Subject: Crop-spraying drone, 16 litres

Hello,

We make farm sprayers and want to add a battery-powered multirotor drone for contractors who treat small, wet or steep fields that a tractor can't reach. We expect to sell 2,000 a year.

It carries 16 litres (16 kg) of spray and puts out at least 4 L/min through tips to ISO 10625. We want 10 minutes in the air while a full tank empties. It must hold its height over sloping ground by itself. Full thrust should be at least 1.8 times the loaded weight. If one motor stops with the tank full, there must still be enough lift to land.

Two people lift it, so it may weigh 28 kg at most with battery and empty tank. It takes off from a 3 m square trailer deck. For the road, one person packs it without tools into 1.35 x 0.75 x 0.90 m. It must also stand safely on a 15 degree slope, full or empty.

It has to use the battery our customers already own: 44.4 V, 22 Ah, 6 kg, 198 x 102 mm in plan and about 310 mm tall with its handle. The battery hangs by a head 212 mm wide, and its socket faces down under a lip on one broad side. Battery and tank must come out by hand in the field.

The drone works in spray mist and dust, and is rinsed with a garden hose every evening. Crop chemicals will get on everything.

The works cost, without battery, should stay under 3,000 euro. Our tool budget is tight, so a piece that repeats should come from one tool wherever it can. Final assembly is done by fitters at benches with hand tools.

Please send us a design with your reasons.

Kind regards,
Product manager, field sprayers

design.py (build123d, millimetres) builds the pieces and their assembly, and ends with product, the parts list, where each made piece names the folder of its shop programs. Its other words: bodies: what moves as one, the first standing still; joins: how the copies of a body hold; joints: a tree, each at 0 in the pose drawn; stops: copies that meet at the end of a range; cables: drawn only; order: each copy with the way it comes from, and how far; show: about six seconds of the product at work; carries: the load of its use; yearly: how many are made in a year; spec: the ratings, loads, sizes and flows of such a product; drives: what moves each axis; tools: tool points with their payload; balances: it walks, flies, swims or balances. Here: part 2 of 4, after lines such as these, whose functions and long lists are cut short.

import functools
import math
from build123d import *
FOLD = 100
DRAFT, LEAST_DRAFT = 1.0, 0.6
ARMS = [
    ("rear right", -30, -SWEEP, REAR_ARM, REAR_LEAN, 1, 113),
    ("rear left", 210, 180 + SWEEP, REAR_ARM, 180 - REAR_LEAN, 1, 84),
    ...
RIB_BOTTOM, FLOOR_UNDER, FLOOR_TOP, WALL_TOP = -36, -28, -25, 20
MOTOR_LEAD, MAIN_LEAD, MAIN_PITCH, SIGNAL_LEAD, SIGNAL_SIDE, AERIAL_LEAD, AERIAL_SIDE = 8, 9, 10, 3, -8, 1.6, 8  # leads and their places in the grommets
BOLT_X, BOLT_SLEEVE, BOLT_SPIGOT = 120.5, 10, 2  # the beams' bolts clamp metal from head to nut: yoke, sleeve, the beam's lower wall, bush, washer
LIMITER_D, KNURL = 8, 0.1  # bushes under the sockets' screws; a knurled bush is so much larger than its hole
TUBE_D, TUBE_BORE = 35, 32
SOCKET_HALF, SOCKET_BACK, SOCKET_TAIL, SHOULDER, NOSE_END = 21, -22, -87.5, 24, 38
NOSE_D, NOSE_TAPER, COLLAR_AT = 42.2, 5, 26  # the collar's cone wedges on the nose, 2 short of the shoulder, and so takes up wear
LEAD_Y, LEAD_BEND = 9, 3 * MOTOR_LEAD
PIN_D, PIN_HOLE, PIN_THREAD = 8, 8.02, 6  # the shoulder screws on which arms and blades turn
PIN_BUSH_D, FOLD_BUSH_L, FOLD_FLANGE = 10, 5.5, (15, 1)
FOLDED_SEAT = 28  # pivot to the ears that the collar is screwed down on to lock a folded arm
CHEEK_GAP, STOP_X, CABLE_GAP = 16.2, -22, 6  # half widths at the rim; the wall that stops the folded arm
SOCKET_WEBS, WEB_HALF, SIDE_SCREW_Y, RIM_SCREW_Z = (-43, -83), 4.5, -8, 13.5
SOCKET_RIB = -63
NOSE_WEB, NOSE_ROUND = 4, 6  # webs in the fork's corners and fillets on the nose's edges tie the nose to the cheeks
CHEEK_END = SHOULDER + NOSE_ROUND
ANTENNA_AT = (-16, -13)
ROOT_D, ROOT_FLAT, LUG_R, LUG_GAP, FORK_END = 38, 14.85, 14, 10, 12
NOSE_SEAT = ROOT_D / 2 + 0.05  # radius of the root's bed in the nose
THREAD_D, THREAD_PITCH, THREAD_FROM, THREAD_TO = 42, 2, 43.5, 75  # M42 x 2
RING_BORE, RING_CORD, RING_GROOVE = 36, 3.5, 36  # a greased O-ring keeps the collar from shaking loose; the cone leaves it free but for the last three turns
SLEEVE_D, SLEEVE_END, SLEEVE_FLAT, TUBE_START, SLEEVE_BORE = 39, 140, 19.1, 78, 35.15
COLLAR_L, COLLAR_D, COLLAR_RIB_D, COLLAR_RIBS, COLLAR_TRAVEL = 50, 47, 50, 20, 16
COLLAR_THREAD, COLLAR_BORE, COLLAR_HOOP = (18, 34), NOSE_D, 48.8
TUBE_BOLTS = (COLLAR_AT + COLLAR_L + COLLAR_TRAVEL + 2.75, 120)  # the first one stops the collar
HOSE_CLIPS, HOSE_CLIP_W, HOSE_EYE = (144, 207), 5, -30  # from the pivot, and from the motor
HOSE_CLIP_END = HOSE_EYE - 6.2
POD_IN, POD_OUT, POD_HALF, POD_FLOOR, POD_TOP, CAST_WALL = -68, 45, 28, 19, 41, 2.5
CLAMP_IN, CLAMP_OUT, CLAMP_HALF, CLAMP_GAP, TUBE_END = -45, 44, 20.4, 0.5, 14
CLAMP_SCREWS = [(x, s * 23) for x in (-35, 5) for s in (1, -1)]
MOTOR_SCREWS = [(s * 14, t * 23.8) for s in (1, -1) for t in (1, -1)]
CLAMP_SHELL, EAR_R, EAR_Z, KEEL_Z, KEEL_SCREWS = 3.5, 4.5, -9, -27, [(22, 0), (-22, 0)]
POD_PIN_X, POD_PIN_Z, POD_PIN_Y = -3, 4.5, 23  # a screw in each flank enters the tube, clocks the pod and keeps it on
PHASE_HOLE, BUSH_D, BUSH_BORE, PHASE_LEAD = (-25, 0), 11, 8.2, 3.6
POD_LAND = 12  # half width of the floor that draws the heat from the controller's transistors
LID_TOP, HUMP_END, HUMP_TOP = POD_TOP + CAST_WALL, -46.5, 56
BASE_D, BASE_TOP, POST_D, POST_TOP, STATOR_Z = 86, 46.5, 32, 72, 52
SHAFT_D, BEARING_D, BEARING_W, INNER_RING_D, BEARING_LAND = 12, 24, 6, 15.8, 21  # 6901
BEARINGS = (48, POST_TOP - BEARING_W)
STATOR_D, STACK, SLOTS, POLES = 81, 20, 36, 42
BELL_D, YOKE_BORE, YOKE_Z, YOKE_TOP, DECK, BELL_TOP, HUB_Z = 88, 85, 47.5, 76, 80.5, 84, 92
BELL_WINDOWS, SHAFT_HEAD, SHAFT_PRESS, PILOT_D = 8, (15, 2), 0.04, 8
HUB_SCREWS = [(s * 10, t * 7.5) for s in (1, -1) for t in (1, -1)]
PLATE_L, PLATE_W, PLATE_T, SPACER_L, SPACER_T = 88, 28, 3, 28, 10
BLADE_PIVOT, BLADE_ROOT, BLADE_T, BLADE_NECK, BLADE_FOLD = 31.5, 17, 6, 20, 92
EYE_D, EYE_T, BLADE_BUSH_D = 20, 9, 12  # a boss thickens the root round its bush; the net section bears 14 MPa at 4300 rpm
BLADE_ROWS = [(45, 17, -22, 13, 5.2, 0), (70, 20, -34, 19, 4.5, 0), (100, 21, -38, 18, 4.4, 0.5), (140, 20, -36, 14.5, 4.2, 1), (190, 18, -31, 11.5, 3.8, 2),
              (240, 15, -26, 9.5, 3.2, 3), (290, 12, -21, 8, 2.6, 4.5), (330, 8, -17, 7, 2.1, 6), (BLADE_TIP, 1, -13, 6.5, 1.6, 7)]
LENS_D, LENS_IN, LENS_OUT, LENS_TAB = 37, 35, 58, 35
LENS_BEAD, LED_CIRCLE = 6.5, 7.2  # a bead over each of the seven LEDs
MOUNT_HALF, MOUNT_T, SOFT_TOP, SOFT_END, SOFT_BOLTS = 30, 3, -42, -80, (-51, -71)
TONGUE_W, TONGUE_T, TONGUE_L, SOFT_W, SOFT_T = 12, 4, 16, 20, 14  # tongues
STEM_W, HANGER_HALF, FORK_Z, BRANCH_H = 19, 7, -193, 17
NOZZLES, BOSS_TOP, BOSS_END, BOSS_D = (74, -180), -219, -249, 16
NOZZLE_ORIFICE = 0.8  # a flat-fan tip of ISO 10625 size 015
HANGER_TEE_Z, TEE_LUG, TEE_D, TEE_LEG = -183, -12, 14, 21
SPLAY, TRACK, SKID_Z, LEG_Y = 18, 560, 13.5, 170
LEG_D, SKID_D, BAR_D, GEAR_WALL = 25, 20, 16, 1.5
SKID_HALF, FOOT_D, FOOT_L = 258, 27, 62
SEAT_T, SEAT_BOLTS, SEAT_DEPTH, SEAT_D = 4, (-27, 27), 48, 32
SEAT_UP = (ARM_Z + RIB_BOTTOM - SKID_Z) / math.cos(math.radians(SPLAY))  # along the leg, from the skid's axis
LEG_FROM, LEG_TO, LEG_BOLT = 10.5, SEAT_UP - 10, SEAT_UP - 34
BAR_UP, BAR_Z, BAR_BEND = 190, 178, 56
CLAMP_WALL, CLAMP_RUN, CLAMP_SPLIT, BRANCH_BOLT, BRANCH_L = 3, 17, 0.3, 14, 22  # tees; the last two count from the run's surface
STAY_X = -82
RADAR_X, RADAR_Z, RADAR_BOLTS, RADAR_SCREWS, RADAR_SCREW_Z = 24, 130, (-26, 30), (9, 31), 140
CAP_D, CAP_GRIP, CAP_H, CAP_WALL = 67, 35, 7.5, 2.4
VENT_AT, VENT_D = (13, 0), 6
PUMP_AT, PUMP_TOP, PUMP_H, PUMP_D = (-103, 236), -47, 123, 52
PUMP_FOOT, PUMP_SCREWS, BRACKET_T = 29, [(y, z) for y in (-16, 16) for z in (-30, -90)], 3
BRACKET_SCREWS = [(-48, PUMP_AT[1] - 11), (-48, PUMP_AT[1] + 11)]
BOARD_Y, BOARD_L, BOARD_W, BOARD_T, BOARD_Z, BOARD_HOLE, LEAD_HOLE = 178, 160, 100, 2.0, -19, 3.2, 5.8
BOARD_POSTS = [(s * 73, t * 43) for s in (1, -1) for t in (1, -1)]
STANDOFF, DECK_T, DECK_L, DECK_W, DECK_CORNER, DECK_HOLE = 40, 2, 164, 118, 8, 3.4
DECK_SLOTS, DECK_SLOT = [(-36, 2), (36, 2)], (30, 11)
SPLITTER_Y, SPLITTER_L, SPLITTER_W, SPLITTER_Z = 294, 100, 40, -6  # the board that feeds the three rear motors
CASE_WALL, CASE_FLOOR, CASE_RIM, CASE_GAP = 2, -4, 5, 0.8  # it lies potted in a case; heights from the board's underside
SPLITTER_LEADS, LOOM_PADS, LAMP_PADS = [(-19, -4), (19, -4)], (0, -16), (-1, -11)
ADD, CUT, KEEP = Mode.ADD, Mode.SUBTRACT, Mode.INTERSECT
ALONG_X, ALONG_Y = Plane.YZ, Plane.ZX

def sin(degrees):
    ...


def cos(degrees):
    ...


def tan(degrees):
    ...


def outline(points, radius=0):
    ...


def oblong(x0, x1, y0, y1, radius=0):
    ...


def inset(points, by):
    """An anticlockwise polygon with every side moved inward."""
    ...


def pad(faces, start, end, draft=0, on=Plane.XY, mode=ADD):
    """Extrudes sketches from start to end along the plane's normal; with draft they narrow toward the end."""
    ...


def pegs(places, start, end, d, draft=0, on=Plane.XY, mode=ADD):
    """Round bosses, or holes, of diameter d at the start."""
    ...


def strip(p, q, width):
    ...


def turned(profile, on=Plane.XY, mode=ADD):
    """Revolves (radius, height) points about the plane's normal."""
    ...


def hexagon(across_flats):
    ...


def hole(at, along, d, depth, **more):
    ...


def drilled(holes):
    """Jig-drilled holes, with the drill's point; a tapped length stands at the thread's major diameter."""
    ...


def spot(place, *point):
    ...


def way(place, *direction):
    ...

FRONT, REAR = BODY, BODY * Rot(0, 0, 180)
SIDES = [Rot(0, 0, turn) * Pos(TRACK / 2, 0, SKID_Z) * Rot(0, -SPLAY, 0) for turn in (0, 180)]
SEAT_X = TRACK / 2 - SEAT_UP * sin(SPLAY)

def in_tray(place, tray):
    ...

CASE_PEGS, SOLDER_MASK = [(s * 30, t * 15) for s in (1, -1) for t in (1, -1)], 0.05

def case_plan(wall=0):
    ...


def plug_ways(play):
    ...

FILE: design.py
def make_potting():
    """The resin round the splitter board, as it has set: 2.5 deep over copper, pins and the ends of the leads"""
    with BuildPart() as resin:
        pad(case_plan(), CASE_RIM, CASE_FLOOR, DRAFT)
        split(bisect_by=Plane.XY.offset(CASE_RIM - 0.5), keep=Keep.BOTTOM)
        pad(oblong(-SPLITTER_L / 2, SPLITTER_L / 2, -SPLITTER_W / 2, SPLITTER_W / 2), -SOLDER_MASK, BOARD_T + SOLDER_MASK, mode=CUT)
        pegs(CASE_PEGS, CASE_FLOOR, 0, 3, DRAFT, mode=CUT)
        plug_ways(0)
        pegs(SPLITTER_LEADS, BOARD_T, CASE_RIM, MAIN_LEAD, mode=CUT)
        pegs([LOOM_PADS, LAMP_PADS], BOARD_T, CASE_RIM, SIGNAL_LEAD, mode=CUT)
    return resin.part


def make_avionics_deck():
    with BuildPart() as deck:
        with BuildSketch():
            RectangleRounded(DECK_L, DECK_W, DECK_CORNER)
            with Locations(*BOARD_POSTS):
                Circle(DECK_HOLE / 2, mode=CUT)
            with Locations(*DECK_SLOTS):
                SlotOverall(*DECK_SLOT, mode=CUT)
        extrude(amount=DECK_T)
    return deck.part


BRACKET_W, BRACKET_FLANGE, BRACKET_DROP, BRACKET_BEND, BRACKET_HOLE = 48, 36, 112, 3, 4.5
BRACKET = FRONT * Pos(PUMP_AT[0] + PUMP_FOOT, PUMP_AT[1], RIB_BOTTOM)
BRACKET_TOP_HOLES = [spot(in_tray(FRONT, BRACKET), x, y, 0)[:2] for x, y in BRACKET_SCREWS]
BRACKET_WEB_HOLES = [(y, z + PUMP_TOP - RIB_BOTTOM) for y, z in PUMP_SCREWS]


def make_pump_bracket():
    with BuildPart() as bracket:
        with BuildSketch(Plane.XZ) as angle:
            Polygon((0, 0), (0, -BRACKET_DROP), (BRACKET_T, -BRACKET_DROP), (BRACKET_T, -BRACKET_T), (BRACKET_FLANGE, -BRACKET_T), (BRACKET_FLANGE, 0), align=None)
            fillet(angle.vertices().sort_by_distance((0, 0))[1], BRACKET_BEND)
            fillet(angle.vertices().sort_by_distance((0, 0))[0], BRACKET_BEND + BRACKET_T)
        extrude(amount=BRACKET_W / 2, both=True)
        pegs(BRACKET_TOP_HOLES, 0, -BRACKET_T, BRACKET_HOLE, mode=CUT)
        pegs(BRACKET_WEB_HOLES, 0, BRACKET_T, BRACKET_HOLE, on=ALONG_X, mode=CUT)
    return bracket.part


# ================================================================ arm fold
ACROSS = Plane((0, 0, 0), (1, 0, 0), (0, -1, 0))  # x and z, with the normal toward -y
SOCKET_HOLES = [hole((x, SIDE_SCREW_Y, s * SOCKET_HALF), (0, 0, -s), 4.2, 17, tap=5, tap_depth=12) for x in SOCKET_WEBS for s in (1, -1)]
SOCKET_HOLES += [hole((x, SOCKET_HALF, s * RIM_SCREW_Z), (0, -1, 0), 4.2, 14, tap=5, tap_depth=11) for x in SOCKET_WEBS for s in (1, -1)]
SOCKET_HOLES += [hole((x, SOCKET_BACK, s * RIM_SCREW_Z), (0, 1, 0), 4.2, 9.5, tap=5, tap_depth=8.2) for x in SOCKET_WEBS for s in (1, -1)]
SOCKET_HOLES += [hole((*ANTENNA_AT, s * SOCKET_HALF), (0, 0, -s), 4.2, 9, tap=5, tap_depth=7) for s in (1, -1)]
SOCKET_HOLES += [hole((0, 0, SOCKET_HALF), (0, 0, -1), PIN_D - 0.2, 2 * SOCKET_HALF + 2, ream=PIN_HOLE)]


def cone(x):
    """A point of the lock's cone, which the socket's nose, the root's saddle and the collar share."""
    return NOSE_D / 2 + (NOSE_END - x) * tan(NOSE_TAPER), x


def socket_fork():
    """The room between the cheeks. In its two corners under the nose, the nose's seat runs on over a web."""
    with BuildPart() as fork:
        pad(oblong(STOP_X, CHEEK_END + 0.5, -CHEEK_GAP, CHEEK_GAP), -SOCKET_HALF, NOSE_SEAT, LEAST_DRAFT, ACROSS)
        with BuildPart(mode=CUT):
            pad(oblong(SHOULDER - NOSE_WEB, NOSE_END, -SOCKET_HALF, SOCKET_HALF), NOSE_SEAT, 1, DRAFT, ACROSS)
            pegs([(0, 0)], 0, NOSE_END, 2 * NOSE_SEAT, on=ALONG_X, mode=CUT)
    return fork.part


def socket_room(mode):
    """What the core forms, from the open side: the fork, the pockets between the webs, the cable's way, the nose's seat."""
    tail = SOCKET_HALF - CAST_WALL
    add(socket_fork(), mode=mode)
    pockets = [oblong(SOCKET_WEBS[0] + WEB_HALF, STOP_X - CAST_WALL, s * (CABLE_GAP + CAST_WALL), s * tail, 2) for s in (1, -1)]  # the ribs between them back the fold's stop
    pockets += [oblong(x0, x1, -tail, tail, 2) for x0, x1 in ((SOCKET_WEBS[1] + WEB_HALF, SOCKET_RIB - CAST_WALL / 2), (SOCKET_RIB + CAST_WALL / 2, SOCKET_WEBS[0] - WEB_HALF))]
    pad(pockets, -SOCKET_HALF, NOSE_SEAT, LEAST_DRAFT, ACROSS, mode)
    pad(oblong(SOCKET_TAIL - 2, STOP_X + 2, -CABLE_GAP, CABLE_GAP), -SOCKET_HALF, 17, DRAFT, ACROSS, mode)
    pegs([(0, 0)], CHEEK_END, NOSE_END + 2, 2 * NOSE_SEAT, on=ALONG_X, mode=mode)


def make_fold_socket(machined=True):
    """A channel that is open toward the fold. One casting serves all six arms."""
    with BuildPart() as socket:
        lean = (SOCKET_HALF - SOCKET_BACK) * tan(LEAST_DRAFT)
        side = [(SOCKET_TAIL, SOCKET_HALF), (SOCKET_TAIL + lean, SOCKET_BACK), (SHOULDER - lean / 2, SOCKET_BACK), (SHOULDER, -1), (SHOULDER - lean / 2, SOCKET_HALF)]
        pad(outline(side), -SOCKET_HALF, SOCKET_HALF)
        fillet(socket.faces().sort_by(Axis.Y)[0].edges().filter_by(Axis.X), 3)
        with BuildPart():
            turned([(0, SHOULDER - 4), (SOCKET_HALF - 0.5, SHOULDER - 4), cone(SHOULDER - 0.5), cone(NOSE_END), (0, NOSE_END)], ALONG_X)
            pad(oblong(0, NOSE_END, -30, 30), 1, 30, DRAFT, ACROSS, KEEP)
        with BuildPart():  # the cheeks run out into the nose's edges, beside the root's flats
            x, y = CHEEK_END - 0.1, NOSE_ROUND - 1
            pad(oblong(SHOULDER - 1, x, -2, y), -SOCKET_HALF, SOCKET_HALF)
            pegs([(x, y)], -SOCKET_HALF, SOCKET_HALF, 2 * NOSE_ROUND, mode=CUT)
        socket_room(CUT)
        with BuildPart():  # ears, square to the folded arm
            low, high = (spot(Rot(0, 0, FOLD), FOLDED_SEAT, y, 0)[:2] for y in (19, -14))
            pad([oblong(STOP_X, SHOULDER, s * CHEEK_GAP, s * SOCKET_HALF) for s in (1, -1)], -SOCKET_HALF, -high[1] - 1, DRAFT, ACROSS)
            pad(outline([(low[0], SOCKET_HALF), (SHOULDER - lean / 2, SOCKET_HALF), high, low]), -SOCKET_HALF, SOCKET_HALF, mode=KEEP)
        if machined:
            drilled(SOCKET_HOLES)
    return socket.part


ROOT_HOLES = [hole((0, 0, ROOT_FLAT), (0, 0, -1), PIN_BUSH_D - 0.2, 2 * ROOT_FLAT + 2, ream=PIN_BUSH_D)]
ROOT_HOLES += [hole((x, SLEEVE_FLAT, 0), (0, -1, 0), 3.2, 2 * SLEEVE_FLAT + 2) for x in TUBE_BOLTS]
ROOT_WAIST, ROOT_STOCK = 35, 0.4


def bell_mouth():
    """Opens the root's wall on the inside of the fold, so that the folded lead lies on a radius of three diameters."""
    half, centre = MOTOR_LEAD / 2 + 1, LEAD_Y + LEAD_BEND
    with BuildPart() as mouth:
        pad(oblong(LEAD_Y, 24, -half, half), FORK_END - 1, ROOT_WAIST - 1, LEAST_DRAFT, ALONG_X)
        pegs([(centre * tan(FOLD / 2), centre)], -2 * half, 2 * half, 2 * LEAD_BEND - MOTOR_LEAD, mode=CUT)
    return mouth.part


def root_bores(mode, machined=False):
    """The two slides: the tube's bore from the tip, and the fork with its cable way from the heel."""
    tip = [(SLEEVE_BORE / 2, TUBE_START), (SLEEVE_BORE / 2, SLEEVE_END - 0.5), (SLEEVE_BORE / 2 + 0.5, SLEEVE_END)] if machined else [(16.7, TUBE_START + ROOT_STOCK), (17.35, SLEEVE_END)]
    turned([(0, ROOT_WAIST), (15.4, ROOT_WAIST), (15.9, tip[0][1]), *tip, (0, SLEEVE_END)], ALONG_X, mode)
    pad(oblong(-25, 25, -LUG_GAP - 0.3, LUG_GAP + 0.3), -LUG_R - 1, FORK_END, LEAST_DRAFT, ALONG_X, mode)
    pad(oblong(-15, 15, -LUG_GAP + 0.2, LUG_GAP - 0.2, 8), FORK_END, ROOT_WAIST, LEAST_DRAFT, ALONG_X, mode)
    add(bell_mouth(), mode=mode)


def make_arm_root(machined=True):
    stock = 0 if machined else ROOT_STOCK
    crest = [(THREAD_D / 2 + stock, THREAD_FROM + 1 + stock), (THREAD_D / 2 + stock, THREAD_TO - 1.5 - stock)]
    groove = [(ROOT_D / 2, NOSE_END), (RING_GROOVE / 2, NOSE_END), (RING_GROOVE / 2, THREAD_FROM - 1)] if machined else []
    with BuildPart() as root:
        turned([(0, FORK_END), (ROOT_D / 2, FORK_END), *groove, (ROOT_D / 2, THREAD_FROM - 1), *crest, (SLEEVE_D / 2, THREAD_TO), (SLEEVE_D / 2, SLEEVE_END), (0, SLEEVE_END)], ALONG_X)
        with BuildPart():  # the saddle faces the socket's nose: the collar wedges the two together
            turned([(0, COLLAR_AT + 0.5), (ROOT_D / 2 - 0.5, COLLAR_AT + 0.5), cone(COLLAR_AT + 3), cone(NOSE_END - 0.5), (ROOT_D / 2 - 0.5, NOSE_END - 0.2), (0, NOSE_END - 0.2)], ALONG_X)
            pad(oblong(0, NOSE_END, 0, 30), 1 - ROOT_FLAT, ROOT_FLAT - 1, mode=KEEP)
        for s in (1, -1):  # flats that pass between the cheeks, and seats for the tube's bolts
            pad(oblong(0, ROOT_WAIST - 1.5, -30, 30), s * (ROOT_FLAT + 6), s * ROOT_FLAT, 15, mode=CUT)
            pad([oblong(x - 4, x + 4, t * SLEEVE_FLAT, t * SLEEVE_D) for x in TUBE_BOLTS for t in (1, -1)], 0, s * 6, -LEAST_DRAFT, mode=CUT)
        with BuildSketch() as lug:
            Circle(LUG_R)
            Polygon((0, -LUG_R), (FORK_END + 2, -10), (FORK_END + 2, 10), (0, LUG_R), align=None)
        for s in (1, -1):
            pad(lug.face(), 0, s * ROOT_FLAT, DRAFT)
        root_bores(CUT, machined)
        if machined:
            drilled(ROOT_HOLES)
    return root.part


COLLAR_CONE = [(r, x - COLLAR_AT) for r, x in (cone(COLLAR_AT + 0.4), cone(NOSE_END))]
COLLAR_MOUTH = COLLAR_CONE[0][0] + 0.4
COLLAR_CORE = [(21.8, 0), (20.8, NOSE_END - COLLAR_AT), (20.7, COLLAR_THREAD[0] - 0.3), (19.7, COLLAR_THREAD[0] - 0.3), (19.5, COLLAR_THREAD[1])]  # as moulded


def make_lock_collar(machined=True):
    """Along z from the end toward the socket: the cone in its hoop, a land for the O-ring, then the thread."""
    skirt, thread, (start, end) = COLLAR_BORE / 2, THREAD_D / 2, COLLAR_THREAD
    bore = [(COLLAR_MOUTH, 0), *COLLAR_CONE, (skirt, start), (thread, start), (thread, end)] if machined else COLLAR_CORE
    with BuildPart() as collar:
        turned([(0, 0), (COLLAR_HOOP / 2, 0), (COLLAR_HOOP / 2 - 0.2, 10), (COLLAR_D / 2, start), (COLLAR_D / 2 - 0.3, COLLAR_L - 2), (COLLAR_D / 2 - 0.9, COLLAR_L), (0, COLLAR_L)])
        pad([strip((21 * cos(a), 21 * sin(a)), (COLLAR_RIB_D / 2 * cos(a), COLLAR_RIB_D / 2 * sin(a)), 3) for a in range(0, 360, 360 // COLLAR_RIBS)], 0, COLLAR_L - 9, LEAST_DRAFT)
        turned([(0, 0), *bore, (skirt, end), (skirt + 0.2, COLLAR_L), (0, COLLAR_L)], mode=CUT)
    return collar.part


def make_arm_tube(k):
    """Roll-wrapped carbon, from the root's shoulder to the stop in the motor's clamp. Its jig-drilled holes set the rotor's axis upright."""
    arm, roll = ARMS[k][3:5]
    with BuildPart() as tube:
        turned([(TUBE_BORE / 2, TUBE_START), (TUBE_D / 2, TUBE_START), (TUBE_D / 2, arm + TUBE_END), (TUBE_BORE / 2, arm + TUBE_END)], ALONG_X)
        pegs([(x, 0) for x in TUBE_BOLTS], -TUBE_D, TUBE_D, 3.2, on=Plane(Rot(roll, 0, 0) * ACROSS.location), mode=CUT)
        pegs([(arm + POD_PIN_X, POD_PIN_Z)], -TUBE_D, TUBE_D, 3.1, on=ACROSS, mode=CUT)
    return tube.part


def make_hose_clip():
    """An elastic ring that is pushed along the tube, with an eye below it."""
    with BuildPart() as clip:
        for end in (HOSE_CLIP_W / 2, -HOSE_CLIP_W / 2):
            pegs([(0, 0)], 0, end, TUBE_D + 3, DRAFT, ALONG_X)
            pad(oblong(-6, 6, HOSE_CLIP_END, -TUBE_D / 2, 4), 0, end, DRAFT, ALONG_X)
        pegs([(0, 0)], -HOSE_CLIP_W, HOSE_CLIP_W, TUBE_D - 1, on=ALONG_X, mode=CUT)
        pegs([(0, HOSE_EYE)], -HOSE_CLIP_W, HOSE_CLIP_W, 8.6, on=ALONG_X, mode=CUT)
    return clip.part


# ================================================================ power unit
POD_HOLES = [hole((x, y, CLAMP_GAP), (0, 0, 1), 3.3, 13.5, tap=4, tap_depth=11) for x, y in CLAMP_SCREWS]
POD_HOLES += [hole((x, y, POD_FLOOR), (0, 0, 1), 3.4, POD_TOP - POD_FLOOR + 1) for x, y in MOTOR_SCREWS]
POD_HOLES += [hole((POD_PIN_X, s * POD_PIN_Y, POD_PIN_Z), (0, -s, 0), 2.5, 9, tap=3, tap_depth=8) for s in (1, -1)]
TERMINAL = (18.5, 32.5)  # the controller's terminal hangs through the floor, beyond the tube's end


def pod_plan(wall=0.0):
    return oblong(POD_IN + wall, POD_OUT - wall, wall - POD_HALF, POD_HALF - wall, 7 - wall)


def tube_seat(mode):
    """The bore of the clamp, with the ring that stops the tube."""
    r = TUBE_D / 2
    turned([(0, CLAMP_IN - 1), (r, CLAMP_IN - 1), (r, TUBE_END), (r - 2, TUBE_END + 0.2), (r - 2, TUBE_END + 2), (r, TUBE_END + 2.2), (r, CLAMP_OUT + 1), (0, CLAMP_OUT + 1)], ALONG_X, mode)


def pod_room():
    with BuildPart() as room:
        pad(pod_plan(CAST_WALL - 0.3), POD_TOP, POD_FLOOR + CAST_WALL, 1.5)
        pad([oblong(CLAMP_IN + 3, CLAMP_OUT - 3, s * POD_LAND, s * 18, 1) for s in (1, -1)], POD_FLOOR + CAST_WALL, 13.5, 1.5)  # troughs core the corners beside the land
        pegs([(0, 0)], CLAMP_IN, CLAMP_OUT, TUBE_D + 2 * CAST_WALL, on=ALONG_X, mode=CUT)
        pegs(MOTOR_SCREWS, POD_FLOOR + CAST_WALL, POD_TOP, 8, DRAFT, mode=CUT)
        pad(oblong(*TERMINAL, -8, 8, 2), POD_FLOOR + CAST_WALL, 10, 2)
    return room.part


def make_motor_pod(machined=True):
    """The controller's finned housing, whose floor is the upper half of the tube clamp."""
    with BuildPart() as pod:
        pad(pod_plan(), POD_TOP, POD_FLOOR, DRAFT)
        pad(oblong(CLAMP_IN, CLAMP_OUT, -CLAMP_HALF - 0.3, CLAMP_HALF + 0.3), POD_FLOOR, CLAMP_GAP, DRAFT)
        pegs(CLAMP_SCREWS, POD_FLOOR, CLAMP_GAP, 8.8, DRAFT)
        pad([oblong(x - 1.2, x + 1.2, -POD_HALF - 1.5, POD_HALF + 1.5) for x in range(-57, 36, 6)], POD_TOP, POD_FLOOR, DRAFT)
        pad(oblong(POD_PIN_X - 4, POD_PIN_X + 6, -POD_PIN_Y - 0.22, POD_PIN_Y + 0.22), POD_FLOOR, CLAMP_GAP, DRAFT)
        add(pod_room(), mode=CUT)
        tube_seat(CUT)
        if machined:
            drilled(POD_HOLES)
    return pod.part


CAP_HOLES = [hole((x, y, KEEL_Z), (0, 0, 1), 2.5, 7.4, tap=3, tap_depth=6) for x, y in KEEL_SCREWS]


def make_clamp_cap(machined=True):
    with BuildPart() as cap:
        pegs([(0, 0)], CLAMP_IN, CLAMP_OUT, TUBE_D + 2 * CLAMP_SHELL, on=ALONG_X)
        pad(oblong(CLAMP_IN, CLAMP_OUT, -30, 30), -CLAMP_GAP, -30, DRAFT, mode=KEEP)
        pad([oblong(x - EAR_R, x + EAR_R, -y - EAR_R, y + EAR_R, 2.5) for x, y in CLAMP_SCREWS[::2]], -CLAMP_GAP, EAR_Z, 1.5)
        pegs(KEEL_SCREWS, -16, KEEL_Z, 8.4, 1.5)
        pad(oblong(-33, 30, -1.6, 1.6), -16, KEEL_Z, 1.5)
        tube_seat(CUT)
        pegs(CLAMP_SCREWS, -CLAMP_GAP, EAR_Z, 4.7, 1.5, mode=CUT)
        if machined:
            drilled(CAP_HOLES)
    return cap.part


def make_pod_lid():
    """Closes the pod and carries the motor; its hump covers the capacitors."""
    with BuildPart() as lid:
        pad(pod_plan(), POD_TOP, LID_TOP, 2)
        pad(oblong(POD_IN + 0.5, HUMP_END, 0.5 - POD_HALF, POD_HALF - 0.5, 6.5), LID_TOP, HUMP_TOP, 2)
        fillet(lid.faces().sort_by(Axis.Z)[-1].edges(), 3)
        pad(oblong(POD_IN + 2.6, HUMP_END - 2.1, 2.6 - POD_HALF, POD_HALF - 2.6, 4.5), POD_TOP, HUMP_TOP - 2.2, 2, mode=CUT)
        pegs(MOTOR_SCREWS, POD_TOP, LID_TOP, 3.6, 2, mode=CUT)
        pegs([PHASE_HOLE], POD_TOP, LID_TOP, BUSH_D - 0.6, 2, mode=CUT)
    return lid.part


BASE_HOLES = [hole((x, y, LID_TOP), (0, 0, 1), 2.5, STATOR_Z - LID_TOP + 2.5, tap=3, tap_depth=STATOR_Z - LID_TOP + 1) for x, y in MOTOR_SCREWS]
POST_FIT, BEARING_SEAT = POST_D - 0.08, BEARING_D + 0.02  # both leave room for the retaining compound


def sector(r0, r1, angle, span, radius):
    with BuildSketch() as window:
        Circle(r1)
        Circle(r0, mode=CUT)
        Polygon((0, 0), *((2 * r1 * cos(a), 2 * r1 * sin(a)) for a in (angle - span / 2, angle + span / 2)), align=None, mode=KEEP)
        fillet(window.vertices(), radius)
    return window.face()


def make_motor_base(machined=True):
    """A vented flange and the post that holds stator and bearings"""
    seat, land, low, high = BEARING_SEAT / 2, BEARING_LAND / 2, BEARINGS[0] + BEARING_W, BEARINGS[1]
    if machined:
        post = [(POST_FIT / 2, STATOR_Z), (POST_FIT / 2, POST_TOP - 0.5), (POST_FIT / 2 - 0.5, POST_TOP), (seat + 0.3, POST_TOP), (seat, POST_TOP - 0.3), (seat, high), (land, high), (land, low), (seat, low), (seat, LID_TOP)]
    else:
        post = [(POST_D / 2 + 0.6, STATOR_Z), (POST_D / 2 + 0.25, POST_TOP), (land - 0.3, POST_TOP), (land - 0.65, low - 1), (seat - 0.6, low - 1), (seat - 0.35, LID_TOP)]
    with BuildPart() as base:
        turned([(BASE_D / 2, LID_TOP), (BASE_D / 2 - 0.05, BASE_TOP), (POST_D / 2 + 1.7, BASE_TOP), (POST_D / 2 + 1.5, STATOR_Z), *post])
        pegs(MOTOR_SCREWS, BASE_TOP, STATOR_Z - 0.5, 7, 2)
        pad([sector(32.5, 39.5, a, 44, 2) for a in range(0, 360, 60)], BASE_TOP, LID_TOP, 3, mode=CUT)
        pegs([PHASE_HOLE], BASE_TOP, LID_TOP, BUSH_D + 0.6, 3, mode=CUT)
        if machined:
            drilled(BASE_HOLES)
    return base.part


BELL_HOLES = [hole((x, y, HUB_Z), (0, 0, -1), 2.5, 14, tap=3, tap_depth=13) for x, y in HUB_SCREWS]
SPIGOT_D, SPIGOT_Z, BELL_BOSS_D, BELL_STOCK = YOKE_BORE - 0.08, YOKE_TOP - 3, 15.4, 0.4
BELL_INSIDE = [(BELL_BOSS_D / 2, POST_TOP + 1.5), (9.6, POST_TOP + 1.5), (9.9, DECK - CAST_WALL), (39.8, DECK - CAST_WALL), (40.1, SPIGOT_Z)]


def make_motor_bell(machined=True):
    stock, bore, head = 0 if machined else BELL_STOCK, SHAFT_D / 2, SHAFT_HEAD[0] / 2 + 0.2
    middle = [(head, HUB_Z), (head, HUB_Z - SHAFT_HEAD[1]), (bore, HUB_Z - SHAFT_HEAD[1]), (bore, POST_TOP)] if machined else [(head + 0.05, HUB_Z), (head, HUB_Z - SHAFT_HEAD[1]), (bore - 0.25, HUB_Z - SHAFT_HEAD[1]), (bore - 0.7, POST_TOP - stock)]
    with BuildPart() as bell:
        turned([*middle, (BELL_BOSS_D / 2 - 0.05, POST_TOP - stock), *BELL_INSIDE, (SPIGOT_D / 2 + stock, SPIGOT_Z), (SPIGOT_D / 2 + 1.2 * stock, YOKE_TOP - stock), (BELL_D / 2, YOKE_TOP - stock),
                (BELL_D / 2 - 0.2, BELL_TOP - 2), (BELL_D / 2 - 2, BELL_TOP), (40, BELL_TOP), (37.5, DECK), (10.4, DECK), (10.1, HUB_Z)])
        pegs(HUB_SCREWS, DECK, HUB_Z, 7, 1.5)
        pad([sector(19, 35, a, 30, 2.5) for a in range(0, 360, 360 // BELL_WINDOWS)], DECK + 0.5, DECK - CAST_WALL - 0.5, 3, mode=CUT)
        pad([sector(36.5, 46, a, 13, 0.5) for a in range(0, 360, 20)], BELL_TOP + 0.5, DECK, 3, mode=CUT)  # fan slots in the rim
        if machined:
            drilled(BELL_HOLES)
    return bell.part


JOURNAL = SHAFT_D + 0.006  # k5, for the 6901 bearings
SHAFT_TAP = hole((0, 0, BEARINGS[0] + 0.5), (0, 0, 1), 4.2, 14, tap=5, tap_depth=11)
SHAFT_PROFILE = [(SHAFT_D / 2 - 0.4, SHAFT_TAP["at"][2]), (JOURNAL / 2, SHAFT_TAP["at"][2] + 0.4), (JOURNAL / 2, POST_TOP + 0.5), ((SHAFT_D + SHAFT_PRESS) / 2, POST_TOP + 1), ((SHAFT_D + SHAFT_PRESS) / 2, HUB_Z - SHAFT_HEAD[1]),
                 (SHAFT_HEAD[0] / 2, HUB_Z - SHAFT_HEAD[1]), (SHAFT_HEAD[0] / 2, HUB_Z - 0.1), (PILOT_D / 2 - 0.1, HUB_Z - 0.1), (PILOT_D / 2 - 0.1, HUB_Z + 2.5), (PILOT_D / 2 - 0.6, HUB_Z + 3)]


def make_motor_shaft():
    """Pressed through the bell; its tip centres the propeller"""
    with BuildPart() as shaft:
        turned([(0, SHAFT_PROFILE[0][1]), *SHAFT_PROFILE, (0, SHAFT_PROFILE[-1][1])])
        drilled([SHAFT_TAP])
    return shaft.part


SLEEVE_OUTSIDE, SLEEVE_INSIDE, SLEEVE_L = 16, 12.2, BEARINGS[1] - BEARINGS[0] - BEARING_W


def make_bearing_spacer():
    """Stands between the inner rings, so that the shaft's screw clamps rings and bell solid and loads no ball"""
    with BuildPart() as spacer:
        turned([(SLEEVE_INSIDE / 2, 0), (SLEEVE_OUTSIDE / 2, 0), (SLEEVE_OUTSIDE / 2, SLEEVE_L), (SLEEVE_INSIDE / 2, SLEEVE_L)])
    return spacer.part


HUB_PLATE_HOLES = [((0, 0), PILOT_D), *(((s * BLADE_PIVOT, 0), PIN_HOLE) for s in (1, -1)), *((p, 3.3) for p in HUB_SCREWS)]
SPACER_HOLES = [hole((x, y, SPACER_T), (0, 0, -1), 3.3, SPACER_T + 1) for x, y in HUB_SCREWS] + [hole((0, 0, SPACER_T), (0, 0, -1), 14, SPACER_T + 1)]


def make_hub_plate():
    with BuildPart() as plate:
        with BuildSketch():
            SlotOverall(PLATE_L, PLATE_W)
            for place, d in HUB_PLATE_HOLES:
                with Locations(place):
                    Circle(d / 2, mode=CUT)
        extrude(amount=PLATE_T)
    return plate.part


def make_hub_spacer():
    """Its ends stop the folded blades."""
    with BuildPart() as spacer:
        Box(SPACER_L, PLATE_W, SPACER_T, align=(Align.CENTER, Align.CENTER, Align.MIN))
        drilled(SPACER_HOLES)
    return spacer.part


CHORD_STEPS = (0, 0.04, 0.14, 0.32, 0.55, 0.8, 1)
FULLNESS = (0, 0.5, 0.86, 1, 0.82, 0.43, 0)
BLADE_EDGE, CAMBER = 1.0, 0.035


def blade_lines(row, hand):
    """Points of a section: on its back, its middle line and its face, from the leading edge to the trailing edge."""
    x, lead, trail, pitch, thick, rise = row
    lines = [[], [], []]
    for t, full in zip(CHORD_STEPS, FULLNESS):
        y = lead + (trail - lead) * t
        middle = rise + y * tan(pitch) + (lead - trail) * CAMBER * 4 * t * (1 - t) * (pitch > 0)
        half = (BLADE_EDGE + (thick - BLADE_EDGE) * full) / 2 if pitch else thick / 2
        for line, side in zip(lines, (1, 0, -1)):
            line.append(Vector(x, hand * y, middle + side * half))
    return lines


BLADE_SECTIONS = [(BLADE_NECK, BLADE_ROOT, -BLADE_ROOT, 0, BLADE_T, 0), *BLADE_ROWS]

def make_blade(hand=1):
    """Turns anticlockwise from above; the other hand is its mirror. Blades are fitted and replaced as matched pairs."""
    sections = []
    for row in BLADE_SECTIONS:
        back, _, face = blade_lines(row, 1)
        curves = [Edge.make_spline(line, parameters=[t ** 0.6 for t in CHORD_STEPS]) for line in (back, face)]
        sections.append(Wire([curves[0], Edge.make_line(back[-1], face[-1]), curves[1], Edge.make_line(face[0], back[0])]))
    with BuildSketch() as eye:
        Circle(BLADE_ROOT)
        with Locations((BLADE_NECK, 0)):
            Rectangle(2 * BLADE_NECK, 2 * BLADE_ROOT)
    with BuildPart() as blade:
        for s in (1, -1):
            pad(eye.face(), 0, s * BLADE_T / 2, DRAFT)
            pegs([(0, 0)], 0, s * EYE_T / 2, EYE_D, DRAFT)
        split(bisect_by=Plane.YZ.offset(BLADE_NECK), keep=Keep.BOTTOM)
        add(Solid.make_loft(sections))
        pegs([(0, 0)], -EYE_T, EYE_T, BLADE_BUSH_D - KNURL, mode=CUT)
    return blade.part if hand > 0 else mirror(blade.part, Plane.XZ)


LEDS = [(0, 0), *((LED_CIRCLE * cos(a), LED_CIRCLE * sin(a)) for a in range(0, 360, 60))]


def make_lamp_lens():
    """Along z: a spigot in the clamp's end, a flange with a drip tab, a beaded dome."""
    r, flange, top = TUBE_D / 2, CLAMP_OUT, LENS_OUT - 0.7
    with BuildPart() as lens:
        turned([(0, LENS_IN), (r - 0.15, LENS_IN), (r - 0.03, flange), (LENS_D / 2, flange), (LENS_D / 2 - 0.6, top), (0, top)])
        fillet(lens.edges().sort_by(Axis.Z)[-1], 7)
        pegs(LEDS, top, LENS_OUT, LENS_BEAD, 65)
        pad(oblong(-8, 8, -LENS_TAB, -r + 1, 3), flange, flange + 2.5, 2)
        with BuildPart(mode=CUT) as room:
            turned([(0, LENS_IN), (r - 1.9, LENS_IN), (r - 2.1, flange), (r - 2.3, top - 2.2), (0, top - 2.2)])
            fillet(room.edges().sort_by(Axis.Z)[-1], 4.5)
    return lens.part


# ================================================================ spray hanger
MOUNT_HOLES = [hole((0, TONGUE_T / 2, SOFT_BOLTS[0]), (0, -1, 0), 3.2, TONGUE_T + 1)]


def make_hanger_mount(machined=True):
    under = KEEL_Z - MOUNT_T
    with BuildPart() as mount:
        pad(oblong(-MOUNT_HALF, MOUNT_HALF, -9, 9, 5), KEEL_Z, under, 2)
        for z, x, y in ((under, 18, 8), (SOFT_TOP, SOFT_W / 2, SOFT_T / 2)):
            with BuildSketch(Plane.XY.offset(z)):
                Rectangle(2 * x, 2 * y)
        loft()
        for z, x, y in ((KEEL_Z, 16.5, 5.5), (SOFT_TOP + 2.5, SOFT_W / 2 - 1.5, SOFT_T / 2 - 2.3)):
            with BuildSketch(Plane.XY.offset(z)):
                Rectangle(2 * x, 2 * y)
        loft(mode=CUT)
        pad(oblong(-TONGUE_W / 2, TONGUE_W / 2, -TONGUE_T / 2, TONGUE_T / 2), SOFT_TOP, SOFT_TOP - TONGUE_L, LEAST_DRAFT)
        pegs(KEEL_SCREWS, KEEL_Z, under, 3.4, mode=CUT)
        if machined:
            drilled(MOUNT_HOLES)
    return mount.part


def make_soft_root():
    """A silicone sleeve over both tongues; it lets the hanger swing aside when struck."""
    with BuildPart() as root:
        for s in (1, -1):
            pad(oblong(-SOFT_W / 2, SOFT_W / 2, SOFT_END, SOFT_TOP), 0, s * SOFT_T / 2, DRAFT, ACROSS)
        pad(oblong(-TONGUE_W / 2, TONGUE_W / 2, -TONGUE_T / 2, TONGUE_T / 2), SOFT_TOP, SOFT_END, mode=CUT)
        pegs([(0, z) for z in SOFT_BOLTS], -SOFT_T, SOFT_T, 3.1, on=ACROSS, mode=CUT)
    return root.part


HANGER_HOLES = [hole((x, 0, BOSS_END), (0, 0, 1), 9, BOSS_TOP - BOSS_END + 3, tap=10, pitch=1, tap_depth=14) for x in NOZZLES]


def hanger_outline():
    half, (short, long), end = STEM_W / 2, NOZZLES, BOSS_TOP - 1.5
    top, crotch = FORK_Z + BRANCH_H / 2, FORK_Z - BRANCH_H / 2 - 1
    return [(half, SOFT_END), (-half, SOFT_END), (-half, top + 5), (-half - 8, top - 2), (long + 4, end), (long + 4, end - BRANCH_H + 2), (0, crotch), (short - 4, end - BRANCH_H + 2), (short - 4, end), (half + 6, top - 4), (half, top + 5)]


def nozzle_cores(mode):
    pegs([(x, 0) for x in NOZZLES], BOSS_END, BOSS_TOP, 8.8, LEAST_DRAFT, mode=mode)


def make_hanger(hand=1, machined=True):
    """A ribbed channel with the long branch inboard, open toward +y; the other hand is open toward -y."""
    side, lug, back = hanger_outline(), (0, HANGER_TEE_Z + TEE_LUG), hand * HANGER_HALF
    with BuildPart() as pocket:
        pad(outline(inset(side, 2.3)), -back, back - 2.4 * hand, DRAFT, ACROSS)
        webs = [strip((x, -170), (x, -260), 1.9) for x in (-140, -100, -60, -25, 35)] + [strip((-15, z), (15, z), 1.9) for z in (-108, -138)]
        pad(webs, back, -back, LEAST_DRAFT, ACROSS, CUT)
        pad([oblong(x - 9, x + 9, BOSS_END, BOSS_TOP + 9) for x in NOZZLES], back, -back, DRAFT, ACROSS, CUT)
        pegs([lug], back, -back, 7, DRAFT, ACROSS, CUT)
    pocket = pocket.part
    with BuildPart() as hanger:
        for s in (1, -1):
            pad(outline(side), 0, s * HANGER_HALF, DRAFT, ACROSS)
            pad(oblong(-TONGUE_W / 2, TONGUE_W / 2, SOFT_END - 1, SOFT_END + TONGUE_L), 0, s * TONGUE_T / 2, DRAFT, ACROSS)
        pegs([(x, 0) for x in NOZZLES], BOSS_TOP, BOSS_END, BOSS_D)
        add(pocket, mode=CUT)
        pegs([(0, SOFT_BOLTS[1])], -TONGUE_T, TONGUE_T, 3.2, on=ACROSS, mode=CUT)
        pegs([lug], -back, back - 3 * hand, 2.3, on=ACROSS, mode=CUT)
        nozzle_cores(CUT)
        if machined:
            drilled(HANGER_HOLES)
    return hanger.part


# ================================================================ landing gear
SEAT_FACE = Plane(Rot(0, SPLAY, 0))  # the level top of the flange; z runs along the leg
SEAT_PAD = SEAT_D / 2 + 0.6
SEAT_HOLES = [hole(spot(SEAT_FACE.location, BOLT_X - SEAT_X, y, 0), way(SEAT_FACE.location, 0, 0, -1), BOLT_SLEEVE + 0.2, SEAT_T + 1) for y in SEAT_BOLTS]
SEAT_HOLES += [hole((0, 0, -SEAT_DEPTH), (0, 0, 1), LEG_D - 0.5, LEG_TO - SEAT_UP + SEAT_DEPTH, ream=LEG_D + 0.03, countersink=LEG_D + 2)]
SEAT_HOLES += [hole((SEAT_PAD, 0, LEG_BOLT - SEAT_UP), (-1, 0, 0), 4.2, 2 * SEAT_PAD + 1)]


def seat_bore(mode):
    """As moulded; the draft is drilled and reamed out, so that the leg slides in."""
    pegs([(0, 0)], -SEAT_DEPTH, LEG_TO - SEAT_UP, LEG_D - 0.7, LEAST_DRAFT, mode=mode)
    pegs([(0, 0)], LEG_TO - SEAT_UP, 8, LEG_D - 2.5, LEAST_DRAFT, mode=mode)


def make_leg_seat(machined=True):
    """A socket for the leg under a leaning flange."""
    with BuildPart() as seat:
        pad(oblong(-18, 18, -36.5, 36.5, 6), 8, -14, LEAST_DRAFT)
        split(bisect_by=SEAT_FACE.offset(-SEAT_T), keep=Keep.TOP)
        pegs([(0, 0)], 8, -SEAT_DEPTH, SEAT_D + 0.6, LEAST_DRAFT)
        pad(oblong(-SEAT_PAD - 0.45, SEAT_PAD + 0.45, -5, 5), 8, LEG_BOLT - SEAT_UP - 7, LEAST_DRAFT)
        split(bisect_by=SEAT_FACE, keep=Keep.BOTTOM)
        seat_bore(CUT)
        if machined:
            drilled(SEAT_HOLES)
    return seat.part


def cross_holes(d, places, along):
    return [hole(Vector(p) - Vector(along) * (d / 2), along, 4.2, d + 1) for p in places]


def gear_tube(d, start, end, holes):
    turned([(d / 2 - GEAR_WALL, start), (d / 2, start), (d / 2, end), (d / 2 - GEAR_WALL, end)])
    drilled(holes)


LEG_HOLES = cross_holes(LEG_D, [(0, 0, SKID_D / 2 + BRANCH_BOLT), (0, 0, LEG_BOLT)], (1, 0, 0)) + cross_holes(LEG_D, [(0, 0, BAR_UP)], (0, 1, 0))
SKID_HOLES = cross_holes(SKID_D, [(0, 0, -LEG_Y), (0, 0, LEG_Y)], (1, 0, 0))
STAY_HALF = LEG_Y - BAR_D / 2 - 0.5
STAY_HOLES = cross_holes(BAR_D, [(0, 0, s * (LEG_Y - BAR_D / 2 - BRANCH_BOLT)) for s in (1, -1)], (0, 1, 0))


def make_leg():
    with BuildPart() as leg:
        gear_tube(LEG_D, LEG_FROM, LEG_TO, LEG_HOLES)
    return leg.part


def make_skid():
    with BuildPart() as skid:
        gear_tube(SKID_D, -SKID_HALF, SKID_HALF, SKID_HOLES)
    return skid.part


def make_stay():
    with BuildPart() as stay:
        gear_tube(BAR_D, -STAY_HALF, STAY_HALF, STAY_HOLES)
    return stay.part


# the crossbar's ends are bent up to meet the legs squarely; it counts from its middle
BAR_NODE = Pos(0, 0, -BAR_Z) * SIDES[0] * Pos(0, 0, BAR_UP)
BAR_END = spot(BAR_NODE, -LEG_D / 2 - 0.5, 0, 0)
BAR_KNEE = BAR_END[0] - BAR_END[2] / tan(SPLAY)
BAR_HOLES = cross_holes(BAR_D, [(s * x, 0, z) for x, _, z in [spot(BAR_NODE, -LEG_D / 2 - BRANCH_BOLT, 0, 0)] for s in (1, -1)] + [(x, 0, 0) for x in RADAR_BOLTS], (0, 1, 0))
BAR_HOLES += cross_holes(BAR_D, [(STAY_X, 0, 0)], (0, 0, 1))


def make_crossbar():
    with BuildPart() as bar:
        with BuildLine() as path:
            FilletPolyline((-BAR_END[0], 0, BAR_END[2]), (-BAR_KNEE, 0, 0), (BAR_KNEE, 0, 0), BAR_END, radius=BAR_BEND)
        with BuildSketch(Plane(BAR_END, z_dir=(cos(SPLAY), 0, sin(SPLAY)))):
            Circle(BAR_D / 2)
            Circle(BAR_D / 2 - GEAR_WALL, mode=CUT)
        sweep(path=path.wire())
        drilled(BAR_HOLES)
    return bar.part


def tee_bores(run, branch, mode):
    pegs([(0, 0)], -CLAMP_RUN - 2, CLAMP_RUN + 2, run, on=ALONG_Y, mode=mode)
    pegs([(0, 0)], 0 if branch <= run else run / 2, run / 2 + BRANCH_L + 2, branch, on=ALONG_X, mode=mode)
    for s in (1, -1):  # lead-ins
        pegs([(0, 0)], s * (CLAMP_RUN + 0.1), s * (CLAMP_RUN - 1.5), run + 1.4, 30, ALONG_Y, mode)
    pegs([(0, 0)], run / 2 + BRANCH_L + 0.1, run / 2 + BRANCH_L - 1.5, branch + 1.4, 30, ALONG_X, mode)
    if branch > run:
        turned([(0, 0), (run / 2 - 1, 0), (branch / 2, run / 2), (0, run / 2)], ALONG_X, mode)


def tee_pad(d):
    return d / 2 + CLAMP_WALL + 0.2


def make_tee_half(run, branch):
    """One of two like shells, drawn together by a bolt through each tube. The run lies along y, the branch along x."""
    reach, bolts = run / 2 + BRANCH_L, [((0, 0), run), ((run / 2 + BRANCH_BOLT, 0), branch)]
    with BuildPart() as tee:
        pegs([(0, 0)], -CLAMP_RUN, CLAMP_RUN, run + 2 * CLAMP_WALL, on=ALONG_Y)
        turned([(0, 0), (min(run, branch) / 2 + CLAMP_WALL - 1, 0), (branch / 2 + CLAMP_WALL, run / 2 - 1), (branch / 2 + CLAMP_WALL, reach), (0, reach)], ALONG_X)
        for place, d in bolts:
            pegs([place], d / 2, tee_pad(d), 9.6, 3)
        pad(oblong(-30, reach, -CLAMP_RUN, CLAMP_RUN), CLAMP_SPLIT, 30, DRAFT, mode=KEEP)
        tee_bores(run, branch, CUT)
        pegs([(0, 0)], tee_pad(run), 30, 9, -3, mode=CUT)
        pegs([place for place, _ in bolts], 0, 30, 4.3, mode=CUT)
    return tee.part


def make_skid_foot():
    """A rubber sleeve with a closed end, pushed over the skid."""
    with BuildPart() as foot:
        pegs([(0, 0)], 0, FOOT_L, FOOT_D, 0.3)
        fillet(foot.edges().sort_by(Axis.Z)[-1], 3)
        pegs([(0, 0)], 0, FOOT_L - 4, SKID_D - 1, mode=CUT)
    return foot.part


BRACKET_WEB, BRACKET_NECK, BRACKET_LOW = BAR_D / 2 + 3, RADAR_Z - BAR_Z, -28
RADAR_OUTLINE = [(-38, BRACKET_LOW), (-3, BRACKET_LOW), (-3, BRACKET_NECK), (42, BRACKET_NECK), (42, BAR_D / 2 + 2.7), (-38, BAR_D / 2 + 2.7)]


def radar_pocket(mode):
    pad(outline(inset(RADAR_OUTLINE, 2.4)), 0, BAR_D / 2, DRAFT, ACROSS, mode)
    pad(oblong(1, 38, BRACKET_NECK - 2, BRACKET_NECK + 4), 0, BAR_D / 2, DRAFT, ACROSS, mode)
    pegs([(0, 0)], -42, 46, BAR_D, on=ALONG_X, mode=mode)


def make_radar_bracket():
    """A ribbed plate that lies against the rear of the crossbar, whose axis is x."""
    with BuildPart() as bracket:
        pad(outline(RADAR_OUTLINE, 2), 0, BRACKET_WEB, DRAFT, ACROSS)
        radar_pocket(CUT)
        pegs([(x, 0) for x in RADAR_BOLTS] + [(x, RADAR_SCREW_Z - BAR_Z) for x in RADAR_SCREWS], 0, BRACKET_WEB, 4.3, on=ACROSS, mode=CUT)
    return bracket.part


# ================================================================ standard parts
def shank(d, length):
    turned([(0, 0), (d / 2, 0), (d / 2, 0.12 * d - length), (0.39 * d, -length), (0, -length)])


def make_cap_screw(d, length):
    """ISO 4762"""
    head, key = {3: (5.5, 2.5), 4: (7, 3), 5: (8.5, 4)}[d]
    with BuildPart() as screw:
        shank(d, length)
        turned([(0, 0), (head / 2, 0), (head / 2, 0.9 * d), (head / 2 - 0.08 * d, d), (0, d)])
        pad(hexagon(key), d, 0.45 * d, mode=CUT)
    return screw.part


def make_button_screw(d, length):
    """ISO 7380"""
    head, key = {3: (5.7, 2), 4: (7.6, 2.5), 5: (9.5, 3), 6: (10.5, 4)}[d]
    high = 0.55 * d
    with BuildPart() as screw:
        shank(d, length)
        turned([(0, 0), (head / 2, 0), (head / 2, 0.15 * high), (0.43 * head, 0.5 * high), (0.62 * key, high), (0, high)])
        pad(hexagon(key), high, 0.35 * high, mode=CUT)
    return screw.part


SHOULDER_THREAD = 9


def make_shoulder_screw(d, length, size):
    """A low head, a ground shoulder of that diameter and length, and a short thread."""
    head, key = {6: (10, 3), 8: (13, 4)}[d]
    with BuildPart() as screw:
        shank(size, length + SHOULDER_THREAD)
        turned([(0, -length), (d / 2 - 0.3, -length), (d / 2 - 0.01, 0.3 - length), (d / 2 - 0.01, 0), (head / 2, 0), (head / 2, 2.5), (head / 2 - 0.5, 3), (0, 3)])
        pad(hexagon(key), 3, 0.3, mode=CUT)
    return screw.part


def make_fold_bush():
    """Its flange is the thrust washer between the root's lug and the socket's cheek."""
    bore, r, (flange, thick) = PIN_HOLE / 2, PIN_BUSH_D / 2 + 0.015, FOLD_FLANGE
    with BuildPart() as bush:
        turned([(bore, thick), (flange / 2, thick), (flange / 2, 0), (r, 0), (r, thick - FOLD_BUSH_L + 0.4), (r - 0.3, thick - FOLD_BUSH_L), (bore, thick - FOLD_BUSH_L)])
    return bush.part


def make_tapping_screw(d, length):
    head, high = 1.9 * d, 0.83 * d
    with BuildPart() as screw:
        turned([(0, -length), (0.1 * d, -length), (d / 2, 0.8 * d - length), (d / 2, 0), (head / 2, 0), (head / 2, 0.58 * high), (0.33 * head, high), (0, high)])
        pad([oblong(-0.45 * d, 0.45 * d, -0.1 * d, 0.1 * d), oblong(-0.1 * d, 0.1 * d, -0.45 * d, 0.45 * d)], high, 0.45 * high, mode=CUT)
    return screw.part


def make_locknut(d):
    """ISO 10511"""
    flats, metal, high = {3: (5.5, 2.4, 4), 4: (7, 3.2, 5), 5: (8, 4.7, 6.2), 6: (10, 5.2, 7)}[d]
    with BuildPart() as nut:
        pad(hexagon(flats), 0, metal)
        turned([(0, metal), (0.47 * flats, metal), (0.4 * flats, high), (0, high)])
        pegs([(0, 0)], 0, high, d, mode=CUT)
    return nut.part


def make_ring(bore, outside, width):
    with BuildPart() as ring:
        turned([(bore / 2, 0), (outside / 2, 0), (outside / 2, width), (bore / 2, width)])
    return ring.part


def make_outer_ring():
    """With its balls and seals."""
    with BuildPart() as ring:
        r, lip = BEARING_D / 2, BEARING_LAND / 2 - 0.3
        turned([(lip, 0), (r, 0), (r, BEARING_W), (lip, BEARING_W), (lip, BEARING_W - 0.3), (INNER_RING_D / 2 + 0.05, BEARING_W - 0.3), (INNER_RING_D / 2 + 0.05, 0.3), (lip, 0.3)])
    return ring.part


def make_standoff():
    with BuildPart() as standoff:
        pad(hexagon(5), 0, STANDOFF)
        shank(3, 6)
        pegs([(0, 0)], STANDOFF, STANDOFF - 8, 3, mode=CUT)
    return standoff.part


def make_grommet(hole_d, wall, *leads):
    """A plug that is slit, so that it closes round leads that have their connectors on. leads: place and diameter of each hole."""
    with BuildPart() as grommet:
        r, half = hole_d / 2, wall / 2
        turned([(0, -half - 1.5), (r + 1.8, -half - 1.5), (r + 1.8, -half), (r, -half), (r, half), (r + 1.8, half), (r + 1.8, half + 1.5), (0, half + 1.5)])
        for x, y, d in leads:
            pegs([(x, y)], -wall, wall, d, mode=CUT)
    return grommet.part


def make_o_ring():
    with BuildPart() as ring:
        Torus((RING_BORE + RING_CORD) / 2, RING_CORD / 2)
    return ring.part


def make_cable_tie(tube):
    """Round a tube along z and the lead that lies on its -y side."""
    lead_y = -(tube + SIGNAL_LEAD) / 2 - 0.3
    with BuildSketch() as loop:
        Circle(tube / 2)
        with Locations((0, lead_y)):
            Circle(SIGNAL_LEAD / 2)
        make_hull()
    with BuildPart() as tie:
        pad(offset(loop.face(), 1).face(), -1.25, 1.25)
        pad(oblong(-2.2, 2.2, tube / 2 + 0.5, tube / 2 + 4), -2.2, 2.2)
        pad(loop.face(), -3, 3, mode=CUT)
    return tie.part


def make_vent_valve():
    """Lets air into the tank and no liquid out. It stands on the cap's floor; the lips of its bill are shut."""
    r = VENT_D / 2
    with BuildPart() as valve:
        turned([(1.5, CAP_WALL + 1), (r + 1.5, CAP_WALL + 1), (r + 1.5, CAP_WALL), (r + 0.25, CAP_WALL), (r + 0.25, 0), (r + 1, 0), (r - 0.5, -2), (0.6, -8), (0, -8), (0, -7), (1.5, -2)])
    return valve.part


def make_wire_bush():
    """Its flange lies under the pod's lid."""
    with BuildPart() as bush:
        bore, r = BUSH_BORE / 2, BUSH_D / 2
        turned([(bore, POD_TOP), (bore + 0.8, POD_TOP - 1.2), (r + 1.5, POD_TOP - 1.2), (r + 1.5, POD_TOP), (r, POD_TOP), (r, BASE_TOP), (r - 0.6, BASE_TOP + 1.5), (bore, BASE_TOP + 1.5)])
    return bush.part


# ================================================================ bought units
def make_stator():
    """36 wound teeth on a spoked ring."""
    top, r = STATOR_Z + STACK, STATOR_D / 2
    with BuildPart() as stator:
        turned([(POST_D / 2, STATOR_Z), (30.5, STATOR_Z), (30.5, top), (POST_D / 2, top)])
        pegs([(23 * cos(a), 23 * sin(a)) for a in range(30, 360, 60)], STATOR_Z, top, 9, mode=CUT)
        pad([strip((30 * cos(a), 30 * sin(a)), (r * cos(a), r * sin(a)), 4.4) for a in range(0, 360, 360 // SLOTS)], STATOR_Z, top)
        turned([(31.5, STATOR_Z - 2.5), (38.5, STATOR_Z - 2.5), (38.5, top + 2.5), (31.5, top + 2.5)])
    return stator.part


def make_magnet_ring():
    """A steel yoke lined with 42 magnets."""
    with BuildPart() as ring:
        turned([(YOKE_BORE / 2, YOKE_Z), (BELL_D / 2, YOKE_Z), (BELL_D / 2, YOKE_TOP), (YOKE_BORE / 2, YOKE_TOP)])
        angles, r = [360 * k / POLES for k in range(POLES)], STATOR_D / 2 + 0.5
        pad([strip((r * cos(a), r * sin(a)), ((r + 2) * cos(a), (r + 2) * sin(a)), 5) for a in angles], STATOR_Z, STATOR_Z + STACK)
    return ring.part


CONTROLLER_TOP = POD_FLOOR + CAST_WALL + 5
PHASE_SOCKETS, PHASE_Z = (20, (-7, 0, 7)), CONTROLLER_TOP + 2.5


def make_speed_controller():
    """A potted board with its capacitors, three bullet sockets and the terminal of its lead. Its transistors lie on the heat spreader, which thermal epoxy bonds to the pod's land."""
    with BuildPart() as unit:
        pad(oblong(-64, 39, -19, 19, 3), POD_FLOOR + CAST_WALL, CONTROLLER_TOP)
        pad([oblong(PHASE_SOCKETS[0], PHASE_SOCKETS[0] + 14, y - 3, y + 3) for y in PHASE_SOCKETS[1]], CONTROLLER_TOP, PHASE_Z + 3)
        pegs([(-57, y) for y in (-12, 0, 12)], CONTROLLER_TOP, HUMP_TOP - 6, 11)
        pad(oblong(TERMINAL[0] + 1.5, TERMINAL[1] - 1.5, -6.5, 6.5, 2), POD_FLOOR + CAST_WALL, -5)
    return unit.part


LAMP_Z = CLAMP_OUT + 2


def make_lamp_board():
    with BuildPart() as lamp:
        pegs([(0, 0)], LAMP_Z, LAMP_Z + 1.6, TUBE_D - 4.4)
        pegs(LEDS, LAMP_Z + 1.6, LAMP_Z + 5, 5, 12)
    return lamp.part


def make_nozzle_fitting():
    """Screws into the hanger from below, and takes the 6 mm hose."""
    with BuildPart() as fitting:
        turned([(0, 11), (5, 11), (5, 0), (5.5, 0), (5.5, -16), (0, -16)])
        pad(hexagon(12), 0, -4)
        pegs([(0, 0)], 11, -16, 6.1, mode=CUT)
    return fitting.part


def make_nozzle_body():
    """With its anti-drip valve toward +x."""
    with BuildPart() as body:
        turned([(0, -16), (7, -16), (8.5, -19), (8.5, -36), (7, -40), (0, -40)])
        turned([(0, 0), (7.5, 0), (7.5, 9), (11, 10), (11, 22), (8, 24), (7, 31), (0, 31)], Plane((0, 0, -27), z_dir=(1, 0, 0)))
        pegs([(0, 0)], -16, -40, 6.1, mode=CUT)
    return body.part


def make_nozzle_cap():
    """Holds the strainer and a 110 degree flat-fan tip."""
    r = NOZZLE_ORIFICE / 2
    with BuildPart() as cap:
        turned([(0, -40), (10.5, -40), (12, -43), (12, -56), (9, -63), (6, -64), (5, -72), (0, -72)])
        pad(oblong(-14, 14, -1.2, 1.2), -44, -60)
        turned([(0, -40), (3.05, -40), (3.05, -66), (r, -69), (r, -72), (0, -72)], mode=CUT)
        pad(oblong(-6, 6, -0.6, 0.6), -72, -70, mode=CUT)
    return cap.part


LUG_T = 5


def mounting_lug():
    pad(oblong(-5, 5, TEE_LUG - 5, -4, 2), TEE_D / 2, TEE_D / 2 - LUG_T)
    pegs([(0, TEE_LUG)], TEE_D / 2, TEE_D / 2 - LUG_T, 3.2, mode=CUT)


def make_hose_tee(run):
    """Push-in tee: the run along x, an 8 mm branch toward +y, lying against a face at +z."""
    with BuildPart() as tee:
        pegs([(0, 0)], -TEE_LEG, TEE_LEG, TEE_D - 0.4, on=ALONG_X)
        pegs([(0, 0)], 0, TEE_LEG, TEE_D - 1, on=ALONG_Y)
        mounting_lug()
        pegs([(0, 0)], -TEE_LEG, TEE_LEG, run + 0.1, on=ALONG_X, mode=CUT)
        pegs([(0, 0)], 0, TEE_LEG, 8.3, on=ALONG_Y, mode=CUT)
    return tee.part


METER_LEG = 28


def make_flow_meter():
    with BuildPart() as meter:
        pegs([(0, 0)], -METER_LEG, METER_LEG, TEE_D - 0.4, on=ALONG_X)
        pegs([(0, 8)], TEE_D / 2, -12, 30)
        mounting_lug()
        pegs([(0, 0)], -METER_LEG, METER_LEG, 8.1, on=ALONG_X, mode=CUT)
    return meter.part


PUMP_HEAD, PUMP_PORT_Z, PUMP_PORT_Y = -72, -104, 38


def make_pump():
    """Hangs from z = 0: the motor above, the diaphragm head with its two ports below, the foot toward +x."""
    with BuildPart() as pump:
        turned([(0, 0), (PUMP_D / 2 - 4, 0), (PUMP_D / 2, -4), (PUMP_D / 2, PUMP_HEAD), (0, PUMP_HEAD)])
        pad(oblong(-PUMP_D / 2, PUMP_D / 2, -PUMP_D / 2, PUMP_D / 2, 9), PUMP_HEAD, -PUMP_H)
        pegs([(PUMP_PORT_Z, 0)], -PUMP_PORT_Y, PUMP_PORT_Y, 19, on=ALONG_Y)
        pad(oblong(-22, 22, -97, -23), PUMP_FOOT, 17, on=ALONG_X)
        pegs(PUMP_SCREWS, PUMP_FOOT, PUMP_FOOT - 8, 4, on=ALONG_X, mode=CUT)
        pegs([(PUMP_PORT_Z, 0)], -PUMP_PORT_Y, 0, 12.1, on=ALONG_Y, mode=CUT)
        pegs([(PUMP_PORT_Z, 0)], 0, PUMP_PORT_Y, 8.1, on=ALONG_Y, mode=CUT)
        turned([(0, 0), (3.03, 0), (3.03, -12), (17, -12), (17, -46), (3.03, -46), (3.03, -62), (11, -62), (11, -76), (0, -76)], mode=CUT)
    return pump.part
